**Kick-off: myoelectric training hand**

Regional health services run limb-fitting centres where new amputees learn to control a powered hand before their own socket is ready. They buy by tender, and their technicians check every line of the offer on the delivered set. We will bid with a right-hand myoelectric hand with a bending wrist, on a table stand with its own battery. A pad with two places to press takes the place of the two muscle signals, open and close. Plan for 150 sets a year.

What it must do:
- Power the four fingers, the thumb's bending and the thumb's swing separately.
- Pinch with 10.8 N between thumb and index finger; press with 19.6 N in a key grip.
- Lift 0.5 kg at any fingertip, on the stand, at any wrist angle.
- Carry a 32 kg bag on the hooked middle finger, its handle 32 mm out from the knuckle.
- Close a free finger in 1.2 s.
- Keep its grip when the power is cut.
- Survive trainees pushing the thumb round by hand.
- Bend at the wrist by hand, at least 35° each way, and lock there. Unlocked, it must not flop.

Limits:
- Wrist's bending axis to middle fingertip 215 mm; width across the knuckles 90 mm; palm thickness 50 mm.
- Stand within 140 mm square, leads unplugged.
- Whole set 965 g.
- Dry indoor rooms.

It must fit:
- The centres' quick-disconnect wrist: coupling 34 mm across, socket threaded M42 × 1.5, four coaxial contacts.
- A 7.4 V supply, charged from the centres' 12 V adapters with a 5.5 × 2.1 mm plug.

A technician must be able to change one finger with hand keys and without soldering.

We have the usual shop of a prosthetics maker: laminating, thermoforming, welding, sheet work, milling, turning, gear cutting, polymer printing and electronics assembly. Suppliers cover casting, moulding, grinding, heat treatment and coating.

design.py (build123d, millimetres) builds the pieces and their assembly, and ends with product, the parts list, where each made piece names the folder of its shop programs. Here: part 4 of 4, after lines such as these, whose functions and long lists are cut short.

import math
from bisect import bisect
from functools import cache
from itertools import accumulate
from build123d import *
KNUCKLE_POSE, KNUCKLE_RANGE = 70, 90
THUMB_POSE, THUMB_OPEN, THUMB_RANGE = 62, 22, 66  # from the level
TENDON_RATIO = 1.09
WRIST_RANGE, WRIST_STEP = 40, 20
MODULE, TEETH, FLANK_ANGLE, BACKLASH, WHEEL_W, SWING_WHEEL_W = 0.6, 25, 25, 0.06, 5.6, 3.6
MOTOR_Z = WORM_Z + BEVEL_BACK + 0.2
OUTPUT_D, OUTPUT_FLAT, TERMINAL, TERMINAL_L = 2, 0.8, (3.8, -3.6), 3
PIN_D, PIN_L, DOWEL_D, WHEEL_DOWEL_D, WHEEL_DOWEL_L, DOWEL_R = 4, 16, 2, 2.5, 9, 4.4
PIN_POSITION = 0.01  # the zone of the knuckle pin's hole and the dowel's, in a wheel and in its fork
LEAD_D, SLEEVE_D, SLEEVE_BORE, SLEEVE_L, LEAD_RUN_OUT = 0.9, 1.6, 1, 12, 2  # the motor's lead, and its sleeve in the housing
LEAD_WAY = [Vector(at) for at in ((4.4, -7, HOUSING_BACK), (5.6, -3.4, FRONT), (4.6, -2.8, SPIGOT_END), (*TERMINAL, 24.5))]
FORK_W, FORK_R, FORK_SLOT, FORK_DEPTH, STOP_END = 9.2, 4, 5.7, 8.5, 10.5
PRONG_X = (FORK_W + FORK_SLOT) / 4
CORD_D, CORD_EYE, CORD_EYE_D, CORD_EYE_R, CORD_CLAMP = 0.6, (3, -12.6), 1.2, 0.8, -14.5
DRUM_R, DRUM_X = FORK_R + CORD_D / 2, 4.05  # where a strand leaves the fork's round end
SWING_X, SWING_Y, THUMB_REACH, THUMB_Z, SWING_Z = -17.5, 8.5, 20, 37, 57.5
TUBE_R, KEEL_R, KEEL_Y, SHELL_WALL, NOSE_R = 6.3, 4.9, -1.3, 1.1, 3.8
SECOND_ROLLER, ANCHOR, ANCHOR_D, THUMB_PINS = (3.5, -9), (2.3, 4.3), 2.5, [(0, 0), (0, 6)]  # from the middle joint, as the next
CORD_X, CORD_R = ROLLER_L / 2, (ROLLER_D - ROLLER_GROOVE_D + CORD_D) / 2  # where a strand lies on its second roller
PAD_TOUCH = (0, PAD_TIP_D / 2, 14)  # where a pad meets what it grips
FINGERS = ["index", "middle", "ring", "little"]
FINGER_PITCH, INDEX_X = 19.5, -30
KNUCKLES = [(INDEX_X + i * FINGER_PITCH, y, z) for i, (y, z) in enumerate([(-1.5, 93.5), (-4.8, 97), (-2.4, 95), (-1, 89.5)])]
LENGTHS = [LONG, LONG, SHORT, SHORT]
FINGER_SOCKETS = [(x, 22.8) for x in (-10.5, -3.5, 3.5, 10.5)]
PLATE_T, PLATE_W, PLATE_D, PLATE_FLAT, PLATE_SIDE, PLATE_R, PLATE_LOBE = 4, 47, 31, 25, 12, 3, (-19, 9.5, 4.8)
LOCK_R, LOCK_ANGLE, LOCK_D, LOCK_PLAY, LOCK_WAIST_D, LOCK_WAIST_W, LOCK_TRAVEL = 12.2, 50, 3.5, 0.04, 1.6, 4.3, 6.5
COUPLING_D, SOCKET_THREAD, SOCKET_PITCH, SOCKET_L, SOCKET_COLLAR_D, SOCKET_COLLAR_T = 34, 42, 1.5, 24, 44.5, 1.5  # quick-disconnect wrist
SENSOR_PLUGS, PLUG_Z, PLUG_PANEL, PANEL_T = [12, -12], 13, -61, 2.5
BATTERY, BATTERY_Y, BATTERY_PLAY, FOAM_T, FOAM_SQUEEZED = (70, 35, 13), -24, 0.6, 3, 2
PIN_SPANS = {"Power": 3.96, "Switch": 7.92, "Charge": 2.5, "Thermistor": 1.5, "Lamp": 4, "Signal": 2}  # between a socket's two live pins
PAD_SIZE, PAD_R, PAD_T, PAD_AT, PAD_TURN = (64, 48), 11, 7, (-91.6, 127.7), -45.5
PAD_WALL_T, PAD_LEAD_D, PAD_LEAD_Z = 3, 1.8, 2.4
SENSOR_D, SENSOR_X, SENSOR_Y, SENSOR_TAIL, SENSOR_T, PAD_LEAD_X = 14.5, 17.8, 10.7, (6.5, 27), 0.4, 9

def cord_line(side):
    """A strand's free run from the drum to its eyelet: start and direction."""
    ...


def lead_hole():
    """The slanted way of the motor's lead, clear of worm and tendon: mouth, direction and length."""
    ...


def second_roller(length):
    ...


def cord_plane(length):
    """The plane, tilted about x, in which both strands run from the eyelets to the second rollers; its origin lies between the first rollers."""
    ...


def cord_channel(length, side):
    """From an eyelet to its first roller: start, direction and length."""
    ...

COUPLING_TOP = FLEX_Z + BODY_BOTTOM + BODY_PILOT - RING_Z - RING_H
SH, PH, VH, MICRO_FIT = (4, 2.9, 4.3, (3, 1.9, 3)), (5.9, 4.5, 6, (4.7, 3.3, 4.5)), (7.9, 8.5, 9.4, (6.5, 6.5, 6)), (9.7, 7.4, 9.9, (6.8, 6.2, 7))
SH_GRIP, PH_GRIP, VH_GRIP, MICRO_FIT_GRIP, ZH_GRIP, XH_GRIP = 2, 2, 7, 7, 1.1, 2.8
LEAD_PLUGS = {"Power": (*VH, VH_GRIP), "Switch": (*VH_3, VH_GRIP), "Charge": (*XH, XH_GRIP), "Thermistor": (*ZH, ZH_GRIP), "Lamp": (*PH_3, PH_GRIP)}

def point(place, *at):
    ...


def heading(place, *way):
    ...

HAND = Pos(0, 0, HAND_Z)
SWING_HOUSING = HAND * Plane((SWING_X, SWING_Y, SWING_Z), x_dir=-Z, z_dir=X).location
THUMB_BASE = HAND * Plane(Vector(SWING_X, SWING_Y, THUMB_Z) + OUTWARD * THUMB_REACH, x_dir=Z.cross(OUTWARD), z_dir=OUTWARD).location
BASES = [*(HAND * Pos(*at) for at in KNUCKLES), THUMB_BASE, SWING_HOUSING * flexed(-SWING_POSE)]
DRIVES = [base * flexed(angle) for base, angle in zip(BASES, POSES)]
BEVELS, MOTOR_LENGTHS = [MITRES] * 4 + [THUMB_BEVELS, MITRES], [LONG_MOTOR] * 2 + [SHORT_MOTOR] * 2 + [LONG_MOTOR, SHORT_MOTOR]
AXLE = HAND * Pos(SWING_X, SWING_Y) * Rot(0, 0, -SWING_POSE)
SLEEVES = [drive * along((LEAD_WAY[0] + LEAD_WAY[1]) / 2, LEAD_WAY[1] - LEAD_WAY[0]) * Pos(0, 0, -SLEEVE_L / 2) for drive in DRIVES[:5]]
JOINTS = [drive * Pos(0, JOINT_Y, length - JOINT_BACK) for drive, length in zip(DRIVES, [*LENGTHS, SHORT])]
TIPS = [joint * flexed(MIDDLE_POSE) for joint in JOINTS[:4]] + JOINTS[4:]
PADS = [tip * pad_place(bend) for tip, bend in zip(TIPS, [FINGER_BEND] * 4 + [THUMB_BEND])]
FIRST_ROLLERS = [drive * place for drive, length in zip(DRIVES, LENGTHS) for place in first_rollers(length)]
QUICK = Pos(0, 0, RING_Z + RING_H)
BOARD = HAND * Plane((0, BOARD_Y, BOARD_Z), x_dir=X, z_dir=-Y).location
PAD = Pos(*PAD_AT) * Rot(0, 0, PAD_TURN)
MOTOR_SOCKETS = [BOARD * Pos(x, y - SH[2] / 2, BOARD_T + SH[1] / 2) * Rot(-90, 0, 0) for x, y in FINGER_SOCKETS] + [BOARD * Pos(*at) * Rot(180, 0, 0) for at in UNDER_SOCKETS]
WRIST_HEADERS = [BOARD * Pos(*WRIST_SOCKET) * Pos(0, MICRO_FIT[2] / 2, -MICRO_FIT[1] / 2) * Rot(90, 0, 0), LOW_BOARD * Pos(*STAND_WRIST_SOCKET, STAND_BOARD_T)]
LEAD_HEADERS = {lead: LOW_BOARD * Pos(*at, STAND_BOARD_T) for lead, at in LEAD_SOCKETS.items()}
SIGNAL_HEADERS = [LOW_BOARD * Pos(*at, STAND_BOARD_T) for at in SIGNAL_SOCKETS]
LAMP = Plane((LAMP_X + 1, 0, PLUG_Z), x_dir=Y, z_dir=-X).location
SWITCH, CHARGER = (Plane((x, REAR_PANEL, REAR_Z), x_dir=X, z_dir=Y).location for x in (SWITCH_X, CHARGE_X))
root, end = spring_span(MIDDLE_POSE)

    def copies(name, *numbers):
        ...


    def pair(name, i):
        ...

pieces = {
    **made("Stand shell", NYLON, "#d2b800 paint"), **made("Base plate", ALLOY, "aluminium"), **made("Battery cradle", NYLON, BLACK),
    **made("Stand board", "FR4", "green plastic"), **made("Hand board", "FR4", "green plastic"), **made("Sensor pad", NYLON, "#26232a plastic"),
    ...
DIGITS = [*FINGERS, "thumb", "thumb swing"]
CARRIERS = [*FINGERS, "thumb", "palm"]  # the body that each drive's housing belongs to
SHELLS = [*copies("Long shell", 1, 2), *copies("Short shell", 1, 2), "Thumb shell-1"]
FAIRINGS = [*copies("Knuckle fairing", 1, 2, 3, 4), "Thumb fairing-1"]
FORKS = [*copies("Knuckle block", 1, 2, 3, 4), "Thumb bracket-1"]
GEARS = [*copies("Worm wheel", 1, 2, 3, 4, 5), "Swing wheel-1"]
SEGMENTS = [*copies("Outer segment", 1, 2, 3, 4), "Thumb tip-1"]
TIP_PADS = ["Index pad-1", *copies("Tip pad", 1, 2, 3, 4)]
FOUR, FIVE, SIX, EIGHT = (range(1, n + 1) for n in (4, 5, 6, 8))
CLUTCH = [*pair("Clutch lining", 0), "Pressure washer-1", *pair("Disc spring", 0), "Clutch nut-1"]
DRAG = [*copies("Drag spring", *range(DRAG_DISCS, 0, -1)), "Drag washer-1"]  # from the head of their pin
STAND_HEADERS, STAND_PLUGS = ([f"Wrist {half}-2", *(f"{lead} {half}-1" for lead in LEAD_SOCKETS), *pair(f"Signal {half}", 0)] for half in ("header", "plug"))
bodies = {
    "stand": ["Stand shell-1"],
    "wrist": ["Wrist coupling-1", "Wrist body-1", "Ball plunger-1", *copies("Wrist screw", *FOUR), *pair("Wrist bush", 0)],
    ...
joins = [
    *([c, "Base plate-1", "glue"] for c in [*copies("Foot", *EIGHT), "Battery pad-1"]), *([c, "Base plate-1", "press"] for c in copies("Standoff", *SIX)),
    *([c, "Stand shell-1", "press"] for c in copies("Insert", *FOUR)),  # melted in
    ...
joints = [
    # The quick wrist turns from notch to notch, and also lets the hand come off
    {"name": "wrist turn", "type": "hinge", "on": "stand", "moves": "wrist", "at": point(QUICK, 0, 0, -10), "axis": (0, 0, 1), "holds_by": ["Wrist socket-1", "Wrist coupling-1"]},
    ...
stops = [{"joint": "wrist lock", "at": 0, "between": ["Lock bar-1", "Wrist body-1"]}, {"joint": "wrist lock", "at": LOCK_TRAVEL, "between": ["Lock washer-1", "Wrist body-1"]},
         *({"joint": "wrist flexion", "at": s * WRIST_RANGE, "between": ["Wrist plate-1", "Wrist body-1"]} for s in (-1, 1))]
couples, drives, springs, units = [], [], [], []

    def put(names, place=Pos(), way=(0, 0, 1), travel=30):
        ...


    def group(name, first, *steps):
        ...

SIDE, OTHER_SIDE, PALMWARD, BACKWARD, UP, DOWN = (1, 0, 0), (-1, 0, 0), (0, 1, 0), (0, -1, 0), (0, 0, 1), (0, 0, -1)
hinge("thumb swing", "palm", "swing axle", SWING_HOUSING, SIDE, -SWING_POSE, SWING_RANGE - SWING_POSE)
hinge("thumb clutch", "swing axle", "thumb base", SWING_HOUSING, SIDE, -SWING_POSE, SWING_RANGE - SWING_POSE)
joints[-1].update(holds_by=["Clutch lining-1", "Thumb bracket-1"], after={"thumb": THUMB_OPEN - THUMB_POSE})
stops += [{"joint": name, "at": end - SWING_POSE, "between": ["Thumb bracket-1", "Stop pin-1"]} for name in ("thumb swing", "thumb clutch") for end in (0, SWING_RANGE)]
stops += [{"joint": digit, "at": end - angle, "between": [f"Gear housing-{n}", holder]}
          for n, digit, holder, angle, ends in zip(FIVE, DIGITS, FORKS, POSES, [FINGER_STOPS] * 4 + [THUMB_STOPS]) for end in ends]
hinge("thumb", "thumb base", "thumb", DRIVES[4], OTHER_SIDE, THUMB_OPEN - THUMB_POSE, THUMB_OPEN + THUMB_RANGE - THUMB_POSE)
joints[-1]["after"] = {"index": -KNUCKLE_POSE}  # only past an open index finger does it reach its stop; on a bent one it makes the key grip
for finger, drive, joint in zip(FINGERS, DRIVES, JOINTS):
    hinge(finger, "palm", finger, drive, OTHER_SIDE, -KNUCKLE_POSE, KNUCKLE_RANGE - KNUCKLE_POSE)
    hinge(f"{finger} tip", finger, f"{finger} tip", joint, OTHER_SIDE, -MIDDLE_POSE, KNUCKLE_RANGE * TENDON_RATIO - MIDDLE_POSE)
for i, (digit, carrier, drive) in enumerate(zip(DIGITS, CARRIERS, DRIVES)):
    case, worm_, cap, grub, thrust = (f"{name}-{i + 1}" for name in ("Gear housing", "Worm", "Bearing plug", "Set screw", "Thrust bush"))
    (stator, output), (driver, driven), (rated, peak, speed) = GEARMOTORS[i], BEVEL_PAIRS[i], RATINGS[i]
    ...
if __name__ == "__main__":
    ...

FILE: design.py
    for i, (digit, drive, base, tip) in enumerate(zip(DIGITS[:5], DRIVES, BASES, TIPS)):
        case, sleeve, band, axle, dowel, hinge_pin, anchor, coil, bush_, roller_pin = (f"{name}-{i + 1}" for name in (
            "Gear housing", "Lead sleeve", "Shell key", "Knuckle pin", "Wheel dowel", "Joint pin", "Anchor pin", "Return spring", "Joint bush", "Roller pin"))
        firsts, first_pins, spring_pins, eyelets, plates = (pair(name, i) for name in ("Tendon roller", "Short roller pin", "Spring pin", "Tendon eyelet", "Ear plate"))
        seconds, pins = pair("Tendon roller", 4 + i), [hinge_pin, anchor] if i < 4 else pair("Thumb pin", 0)
        bodies["palm" if i < 4 else "thumb base"] += [FORKS[i], GEARS[i], axle, dowel]
        bodies[digit] += [FAIRINGS[i], sleeve, SHELLS[i], band, *pair("Shell screw", i)]
        bodies.setdefault(f"{digit} tip" if i < 4 else digit, []).extend([SEGMENTS[i], TIP_PADS[i], *pins])
        joins += [*([c, holder, "press"] for c in (axle, dowel) for holder in (FORKS[i], GEARS[i])), [sleeve, case, "press"], [TIP_PADS[i], SEGMENTS[i], "glue"],
                  [band, SHELLS[i], "glue"]]  # one spot, which is broken to take the shell off
        # A gauge pin holds the bores of wheel and fork in line while the dowel is pressed in
        units[i].append(group(f"{digit} knuckle", FORKS[i], put(GEARS[i], base, UP, 15), put(dowel, base, SIDE, 12)))
        # The lead comes with its plug on: its bare ends go up the sleeve and are soldered to the motor before the shell goes on
        knuckle_on = [put(sleeve, SLEEVES[i], UP, 15), put(f"@{digit} knuckle", drive, DOWN, 20), put(FAIRINGS[i], drive, BACKWARD), put(axle, drive, SIDE, 20)]
        shell_on = [put(band, drive, BACKWARD, 6), put(pair("Shell screw", i), drive, UP, 50)]
        tip_on = [put(pins, drive, SIDE, 20), put(TIP_PADS[i], PADS[i], UP, 20)]
        if i == 4:
            joins += [[c, holder, "press"] for c in pins for holder in (SHELLS[i], SEGMENTS[i])]
            units[i].append(group(digit, f"@{digit} drive", *knuckle_on, put(SHELLS[i], drive, UP, 50), *shell_on, put(SEGMENTS[i], tip, UP, 20), *tip_on))
            continue
        bodies[digit] += [*eyelets, *firsts, *first_pins, *seconds, roller_pin, spring_pins[0], bush_]
        bodies[f"{digit} tip"] += [*plates, spring_pins[1], coil]
        joins += [*([c, SHELLS[i], "press"] for c in [*first_pins, roller_pin, spring_pins[0]]), [bush_, SHELLS[i], "glue"], *([c, case, "glue"] for c in eyelets),
                  [spring_pins[1], SEGMENTS[i], "press"], *([c, SEGMENTS[i], "glue"] for c in plates), *([c, plate, "press"] for c in pins for plate in plates)]
        # The cord is braided UHMWPE of the creep-free grade DM20, pre-stretched: 0.6 thick, it breaks at 450 N, and a stall puts 105 N in each strand.
        # Its bight is hitched round the anchor pin, and a wire needle draws its ends down over the rollers and through the eyelets, with the shell on.
        # One end crosses the block to the other eye, where both are tied into one double stopper knot. The loop is proof-loaded, and is then taut with the finger on its open stop.
        # The knot, and its tails that take a turn under the tendon washer, aren't drawn. The cord only pulls, and the ratio is its mean
        couples.append({"follows": f"{digit} tip", "drive": digit, "ratio": TENDON_RATIO, "cable": True})
        springs.append({"copy": coil, "from": [digit, point(JOINTS[i], *root)], "to": [f"{digit} tip", point(JOINTS[i], *end)]})
        units[i] += [
            group(f"{digit} shell", SHELLS[i], *(put(c, drive, way, 10) for c, way in zip(firsts, (OTHER_SIDE, SIDE))), put(first_pins, FIRST_ROLLERS[2 * i], UP, 10),
                  *(put(c, drive, PALMWARD, 12) for c in seconds), put([roller_pin, spring_pins[0]], drive, SIDE, 15), put(bush_, drive, OTHER_SIDE, 15)),
            # The plates are bonded in on two gauge pins, which hold their holes in line
            group(f"{digit} segment", SEGMENTS[i], *({"put": [c], "path": [Vector(heading(tip, *way)) * 2, Vector(heading(tip, *DOWN)) * 16]} for c, way in zip(plates, (SIDE, OTHER_SIDE))),
                  put(coil, JOINTS[i], root - end), put(spring_pins[1], drive, SIDE, 15)),
            group(digit, f"@{digit} drive", put(eyelets, drive, UP, 10), *knuckle_on, put(f"@{digit} shell", drive, UP, 50), *shell_on, put(f"@{digit} segment", JOINTS[i], end - root, 25), *tip_on,
                  put(f"Tendon washer-{i + 1}", base, PALMWARD, 6), put(f"Tendon screw-{i + 1}", base, PALMWARD, 10))]

    order = [
        *(step for unit in units for step in unit),
        group("clutch", "Swing axle-1", *(put(c, way=DOWN, travel=50) for c in [CLUTCH[0], "@thumb", *CLUTCH[1:]])),
        group("swing", "@thumb swing drive", put("Swing wheel-1", SWING_HOUSING, DOWN, 20), put("@clutch", way=DOWN), put("Cross pin-1", AXLE, BACKWARD),
              put("Swing mount-1", SWING_HOUSING, UP, 40), put(pair("Drive screw", 0), SWING_HOUSING, UP, 40)),
        group("hand board", "Hand board-1", put(copies("Motor socket", *FOUR), BOARD, UP, 12), put([*copies("Motor socket", 5, 6), "Wrist header-1"], BOARD, DOWN, 12)),
        group("wrist plate", "Wrist plate-1", put(["Pivot bush-12", *pair("Chassis dowel", 0)]), put(pair("Wrist quadrant", 0), way=DOWN), put(copies("Quadrant screw", *FOUR)),
              put("Drag lining-1", way=SIDE, travel=6)),
        group("wrist body", "Wrist body-1", put("Wrist bush-1", way=SIDE, travel=5), put("Wrist bush-2", way=OTHER_SIDE, travel=5)),
        group("drag pin", "Drag pin-1", *(put(c, way=OTHER_SIDE, travel=25) for c in DRAG)),
        # The hand is built and wired open, and gets its covers last, on the wrist
        group("hand", "Chassis-1", put("Stop pin-1", way=PALMWARD), put("@swing", way=PALMWARD), put(pair("Mount screw", 0), way=BACKWARD),
              put("@wrist plate", way=DOWN), put(pair("Chassis screw", 0), way=DOWN),
              *(put(f"@{finger}", way=PALMWARD, travel=40) for finger in FINGERS), put(copies("Block screw", *FOUR), way=PALMWARD, travel=15),
              put("@hand board", way=BACKWARD), put(copies("Board screw", *FOUR), way=BACKWARD),
              {"put": copies("Motor plug", *FOUR), "path": [(0, 0, 4), (0, -10, 0)]}, put(copies("Motor plug", 5, 6), way=PALMWARD)),
        group("stand board", "Stand board-1", put(STAND_HEADERS, travel=12)),
        # The shell's leads have service loops: they are plugged with the base lying beside it
        group("base", "Base plate-1", put([*copies("Standoff", *SIX), *copies("Foot", *EIGHT)], way=DOWN), put("Battery pad-1"), put("Battery-1"), put("Battery cradle-1"), put(pair("Cradle screw", 0)),
              put("@stand board"), put(copies("Stand board screw", *FOUR)), put(STAND_PLUGS, travel=12)),
        group("pad", "Sensor pad-1", put(pair("Force sensor", 0)), put(pair("Cable tie", 0), way=DOWN, travel=10)),
        {"put": ["Stand shell-1"]}, put(copies("Insert", *FOUR), way=DOWN), put("Wrist ring-1"), put(copies("Ring screw", *FOUR), way=DOWN, travel=60),
        put(["Switch-1", "Charging socket-1"], way=PALMWARD), put("Charging nut-1", way=BACKWARD, travel=15),
        put(pair("Sensor socket", 0), way=OTHER_SIDE), put([*pair("Socket nut", 0), "Charging lamp-1"], way=SIDE, travel=15),
        put(["Wrist socket-1", "Wrist coupling-1"], travel=40), put("@base", way=DOWN, travel=40), put(copies("Base screw", *FOUR), way=DOWN),
        # The hand drops into the slot with 0.5 to spare; the two pins screw in from outside, and come out the same way for service
        put("@wrist body"), put(copies("Wrist screw", *FOUR)), put("@hand"), put("Flexion pin-1", way=OTHER_SIDE), put("@drag pin", way=SIDE),
        put("Lock bar-1", way=OTHER_SIDE, travel=55), put("Lock washer-1", way=SIDE), put("Lock screw-1", way=SIDE), put("Ball plunger-1", way=PALMWARD),
        {"put": ["Grommet-1"], "path": [(0, 0, 6), (0, 20, 0)]}, {"put": ["Wrist plug-1"], "path": [(0, 0, -7.5), (0, 25, 0)]},
        {"put": ["Palm cover-1"], "path": [(0, 12, 0), (4, 8, 0), (20, 0, -3), (70, 0, -20)]}, put(copies("Palm screw", 1, 2, 3), way=PALMWARD), put("Tab screw-1", way=OTHER_SIDE, travel=10),
        put("Back cover-1", way=BACKWARD), put(copies("Cover screw", 1, 2, 3), way=BACKWARD),
        put(pair("Sensor plug", 0), way=OTHER_SIDE), put("@pad"),
    ]

    def via(body, place, *spots):
        """Points of a cable on one body, each x, y, z and a direction, in the frame `place`."""
        return [[body, point(place, *spot[:3]), heading(place, *spot[3])] for spot in spots]

    def cable(d, finish, *runs):
        return {"d": d, "finish": finish, "through": [spot for run in runs for spot in run]}

    def terminals(i):
        return *TERMINAL, MOTOR_Z + MOTOR_LENGTHS[i] - TERMINAL_L, DOWN

    def tendon(i, side):
        """Half of the loop: from the middle of the block through its eye, over the drum, through its eyelet, round its two rollers to the anchor pin."""
        finger, plane, (y, z), x = FINGERS[i], DRIVES[i] * cord_plane(LENGTHS[i]), second_roller(LENGTHS[i]), side * CORD_X
        (start, way), (turn, onward, length) = cord_line(side), cord_channel(LENGTHS[i], side)
        run = (TIPS[i] * Pos(0, *ANCHOR)).position - (DRIVES[i] * Pos(0, y - CORD_R, z)).position
        eye, drum = (side * CORD_EYE[0], CORD_EYE[1]), side * PRONG_X
        return cable(CORD_D, "#c8b060 plastic",
                     via("palm", BASES[i], *((side * u, FORK_R + CORD_D / 2, eye[1], (side, 0, 0)) for u in (0, CORD_EYE[0] - CORD_EYE_D / 2 - CORD_EYE_R))),
                     via("palm", BASES[i], (eye[0], FORK_R - CORD_EYE_R, eye[1], BACKWARD), (eye[0], 0.2 - FORK_R, eye[1], BACKWARD), (eye[0], -DRUM_R - 0.1, eye[1] + 1.8, UP), (drum, -DRUM_R, 0, UP)),
                     via(finger, DRIVES[i], (*start, tuple(way)), (*(turn - way), tuple(way)), (*(turn + onward), tuple(onward)), (*(turn + onward * (length - 1)), tuple(onward))),
                     via(finger, plane, (x, 0, 1, UP)), via(finger, DRIVES[i], (x, y - CORD_R, z, (0, 0.15, 1))),
                     [[f"{finger} tip", point(Pos(run.normalized() * -ANCHOR_D / 2) * TIPS[i], x, *ANCHOR), tuple(run.normalized())]])

    def motor_lead(i):
        """From the terminals along the motor, through the housing and round the knuckle."""
        low, mouth, collar, high = LEAD_WAY
        way = tuple(lead_hole()[1])
        return via(CARRIERS[i], DRIVES[i], terminals(i), (*high, DOWN), (*collar, tuple(mouth - high)), (*mouth, way), (*low, way), (3.7, -8.8, 0, (-0.1, -0.15, -1)))

    def into(place, height, grip, body="palm"):
        return via(body, place, (0, 0, height + grip, DOWN))

    def into_pole(lead, side):
        _, _, height, _, grip = LEAD_PLUGS[lead]
        return into(LEAD_HEADERS[lead] * Pos(side * PIN_SPANS[lead] / 2), height, grip, "stand")

    def finger_lead(i):
        x, y, z = KNUCKLES[i]
        goal = FINGER_SOCKETS[i][0]
        way = (goal - x) / FINGER_PITCH
        return cable(LEAD_D, "red plastic", motor_lead(i), via("palm", BASES[i], (3.2, -9, -4.5, DOWN), (2.5 + 2 * way, -8.4, -11.5, (0.7 * way, -0.2, -1))),
                     via("palm", HAND, ((x + 2 * goal) / 3, -12.8, (z + 138) / 3, (goal - x, -1, 87 - z))), into(MOTOR_SOCKETS[i], SH[2], SH_GRIP))

    # Supply: the 7.4 V, 1300 mAh pack, through a 6.3 A fuse and the switch, which cuts all drives; 4.4 A with all six motors at their stop levels.
    # 7.4 V, ground, open and close pass the wrist's four slip contacts, on a lead of two 0.35 mm2 and two 0.08 mm2 cores.
    # Open and close each meet a TVS diode, a 20k/12k divider and 100 nF on the hand board: 8.4 V on a contact is 3.2 V at the pin, and a lifted contact reads 0.
    # Hand board: a converter steps the motors' supply up to 8.4 V, and takes 4.3 A at most; three DRV8411, one bridge and one shunt a motor, 0.12 ohm for the long ones and 0.22 for the short; 3.3 V, 100 mA for the controller and its radio.
    # Each motor has a twin lead of 0.05 mm2 to a keyed plug, with 16 mm of slack at its knuckle.
    # There are no encoders and no brakes. A motor starts on a ramp, and is stopped when its shunt shows 0.11 V behind a 1k, 100 nF filter, on the object or on a metal stop.
    # That is 0.92 A for a long motor and 0.5 A for a short one; held fast and warm they would draw 1.4 and 0.7 A. If the converter's voltage sags under 7.4 V, the level falls with it. The bridges chop only at 0.2 V.
    # A run ends after 2.5 s whatever the shunt shows, and the watchdog puts the bridges to sleep if the controller hangs. A preset grip is timed from the open stop.
    # Stand board: 3.3 V for the two sensors' dividers and their buffer. Pack, switch, charging socket, thermistor, lamp and sensors each have their own kind of plug.
    # Charging: 9 to 20 V at the socket, a 1.5 A fuse and a blocking diode, then an LTC4002: 0.67 A up to 8.4 V, between 0 and 50 C at the pack's thermistor. It lights the lamp.
    cables = [
        *(tendon(i, side) for i in range(4) for side in (-1, 1)), *(finger_lead(i) for i in range(4)),
        cable(LEAD_D, "red plastic", motor_lead(4), via("thumb base", THUMB_BASE, (3.7, -9.6, -4, DOWN), (5.5, -10, 7 - THUMB_REACH, (0.4, 0, -1))),
              via("palm", HAND, (SWING_X - 1, 1.7, 26.5, SIDE), (-9.5, 1.7, THUMB_Z - 5, (0.5, 0, 1)), (-6.5, 1.4, THUMB_Z + 1.5, (0.8, -0.1, 1))), into(MOTOR_SOCKETS[4], SH[2], SH_GRIP)),
        cable(LEAD_D, "red plastic", via("palm", SWING_HOUSING, terminals(5)), via("palm", HAND, (12, 5, 47, (-1, -0.2, -0.8))), into(MOTOR_SOCKETS[5], SH[2], SH_GRIP)),
        cable(2.4, "black rubber", via("wrist", QUICK, (0, 0, COUPLING_TOP, UP)), via("palm", HAND, (0, 0, -PLATE_T, UP), (0, 0, 1, UP)), into(WRIST_HEADERS[0], MICRO_FIT[2], MICRO_FIT_GRIP)),
        cable(2.4, "black rubber", via("stand", QUICK, (-6, -12, -SOCKET_L, DOWN)),
              via("stand", Pos(), (-14, -19, 30, (-1, -0.7, 0)), (-36, -14, 31, (-0.7, 1, 0)), (-37, 14, 32, (0.6, 1, 0)), (-20, 19, 35, (1, -0.3, 0.1)), (-6.5, 11.5, 36, (1, -0.45, 0))),
              into(WRIST_HEADERS[1], MICRO_FIT[2], MICRO_FIT_GRIP, "stand")),
        *(lead for s, finish in ((-1, "red plastic"), (1, "black plastic")) for lead in (
            cable(1.6, finish, via("stand", Pos(2 * s), (26, BATTERY_Y + BATTERY[1] / 2, 14, PALMWARD), (26.5, 0.5, 21, UP), (27, 2, 28 + s, UP), (21.5, 5, 35 + 1.5 * s, (-1, 0.5, 0))),
                  into_pole("Power", s)),
            cable(1.6, "red plastic", via("stand", SWITCH, (3.5 * s, 0, -17, DOWN)),
                  via("stand", Pos(0, 0, s), (-19, 35, 17, OTHER_SIDE), (-34, 34, 21, (-1, 0, 1)), (-31, 35, 30, (1, 0, 0.5)), (-12, 33, 35, (1, -0.4, 0))),
                  into_pole("Switch", s)),
            cable(1, finish, via("stand", CHARGER, (-s, 0, -13, DOWN)), via("stand", Pos(0, 0, s), (22, 40, 16, SIDE), (40, 36, 21, (0.5, -0.3, 1)), (36, 33, 29, OTHER_SIDE), (20, 29, 27, (-1, -0.3, -0.2))),
                  into_pole("Charge", -s)),
            cable(0.8, "white plastic", via("stand", Pos(s), (26, BATTERY_Y + BATTERY[1] / 2, 10.5, PALMWARD), (29.5, -2, 15, UP), (30.5, -0.5, 21, UP), (28.5, 2.5, 24, (-1, 1, 0))),
                  into_pole("Thermistor", s)),
            cable(0.8, finish, via("stand", LAMP, (1.25 * s, 0, -4, DOWN)),
                  via("stand", Pos(0, s, s / 2), (-47, -1, 20, (0.3, -0.2, 1)), (-34, -22, 25, (1, -1, 0)), (0, -35, 26, SIDE), (36, -18, 26, (0.5, 1, 0)), (38, -1, 25, PALMWARD)),
                  into_pole("Lamp", -s)))),
        *(cable(1.2, "grey plastic", via("stand", Pos(), (PLUG_PANEL + 15, y, PLUG_Z, SIDE), (-40, y, 19, UP), *loop, (-29, at, 24, SIDE)), into(place, PH[2], PH_GRIP, "stand"))
          for y, place, loop in zip(SENSOR_PLUGS, SIGNAL_HEADERS, ([(-44, 0, 25, BACKWARD), (-40, -10, 27, SIDE), (-34, 4, 27, PALMWARD)], [(-46, 2, 29, PALMWARD), (-43, 25, 26, SIDE), (-36, 18, 22, BACKWARD)]))
          for at in [place.position.Y]),
        *(cable(PAD_LEAD_D, "#d8bc20 plastic", via("stand", Pos(), (PLUG_PANEL - 36, y, PLUG_Z, OTHER_SIDE), *loop),
                via("stand", PAD, *((side * PAD_LEAD_X, v - PAD_SIZE[1] / 2, PAD_LEAD_Z, PALMWARD) for v in (-2, PAD_WALL_T + 2)),
                    (side * 6, -7, PAD_LEAD_Z, PALMWARD), (side * 13.5, 0.5, PAD_LEAD_Z, (side, 0, 0)), (side * 21, -7, PAD_LEAD_Z, BACKWARD),
                    (side * (SENSOR_X + 1), SENSOR_Y - SENSOR_TAIL[1] + 2, PAD_LEAD_Z, (-0.2 * side, -1, 0))))
          for y, side, loop in (
              (SENSOR_PLUGS[0], -1, [(-136, 6, 8, (-1, 0.15, 0)), (-170, 28, 8, (-0.6, 1, 0)), (-175, 60, 8, (0.3, 1, 0)), (-157, 93, 8, (1, 0.9, 0)), (-130, 103, 4, (1, 0.3, 0))]),
              (SENSOR_PLUGS[1], 1, [(-120, -8, 4, (-1, 0.4, 0)), (-150, 18, 4, (-0.8, 1, 0)), (-168, 62, 4, (-0.1, 1, 0)), (-155, 92, 4, (1, 0.4, 0)), (-115, 97, 3, SIDE)]))),
    ]

    def pin_holes(face, bores, dowel_holes):
        """Knuckle pin and dowel are both pressed through wheel and fork, so their holes are held close and measured on every piece."""
        return {"general": "ISO 2768-mK", "datums": [face, bores[0]], "features": [{"at": at, "position": PIN_POSITION} for at in (*bores, *dowel_holes)]}

    tolerances = {
        "Worm wheel": pin_holes((-DOWEL_R, 0, WHEEL_W / 2), [(0, 0, 0)], [(DOWEL_R, 0, 0)]),
        **dict.fromkeys(("Knuckle block", "Thumb bracket"), pin_holes((FORK_W / 2, FORK_R - 1, -DOWEL_R), *([(x, 0, z) for x in (PRONG_X, -PRONG_X)] for z in (0, -DOWEL_R)))),
    }

    OPEN, SHUT, HANDLE_Z = -KNUCKLE_POSE, KNUCKLE_RANGE - KNUCKLE_POSE, 32
    product = {
        "name": "Myoelectric hand on its trainer stand", "yearly": 150,  # of this side and size
        "pieces": pieces, "bodies": bodies, "joins": joins, "joints": joints, "stops": stops, "couples": couples, "springs": springs, "drives": drives,
        "cables": cables, "order": order, "tolerances": tolerances, "beside": ["Sensor pad-1", *pair("Force sensor", 0), *pair("Cable tie", 0)],
        "tools": [{"on": pad, "at": point(place, *PAD_TOUCH), "payload_kg": 0.5} for pad, place in zip(TIP_PADS, PADS)],
        "show": [
            {"move": {**dict.fromkeys(FINGERS, OPEN), "thumb": THUMB_OPEN - THUMB_POSE, "wrist turn": -70, "wrist lock": LOCK_TRAVEL}, "seconds": 1.2},  # open
            {"move": {"thumb swing": 54, "wrist flexion": -WRIST_STEP}, "seconds": 0.8},
            {"move": {"index": -10, "middle": -9, "ring": 10, "little": 10, "thumb": 2}, "seconds": 1.1},  # three-finger pinch
            {"move": {"index": OPEN, "middle": OPEN, "thumb": -25, "thumb swing": -15, "wrist flexion": WRIST_STEP}, "seconds": 1},  # lets go
            {"move": {**dict.fromkeys(FINGERS, SHUT - 2), "wrist flexion": 0}, "seconds": 1.1},  # fist
            {"move": {"thumb": 24}, "seconds": 1},  # key grip, on the side of the index finger
            {"move": dict.fromkeys([*DIGITS, "wrist turn", "wrist lock"], 0), "seconds": 0.7},
        ],
        "spec": {"grams": 965, "volts": 7.4,
                 "loads": [{"on": TIP_PADS[i], "newtons": newtons, "way": heading(PADS[i], *BACKWARD), "at": point(PADS[i], *PAD_TOUCH)}
                           for i, newtons in ((0, 10.8), (4, 19.6))]  # pinch and key grip
                 + [{"on": "Long shell-2", "newtons": 314, "way": heading(DRIVES[1], *BACKWARD), "at": point(DRIVES[1], 0, KEEL_Y + KEEL_R, HANDLE_Z)}]},
    }
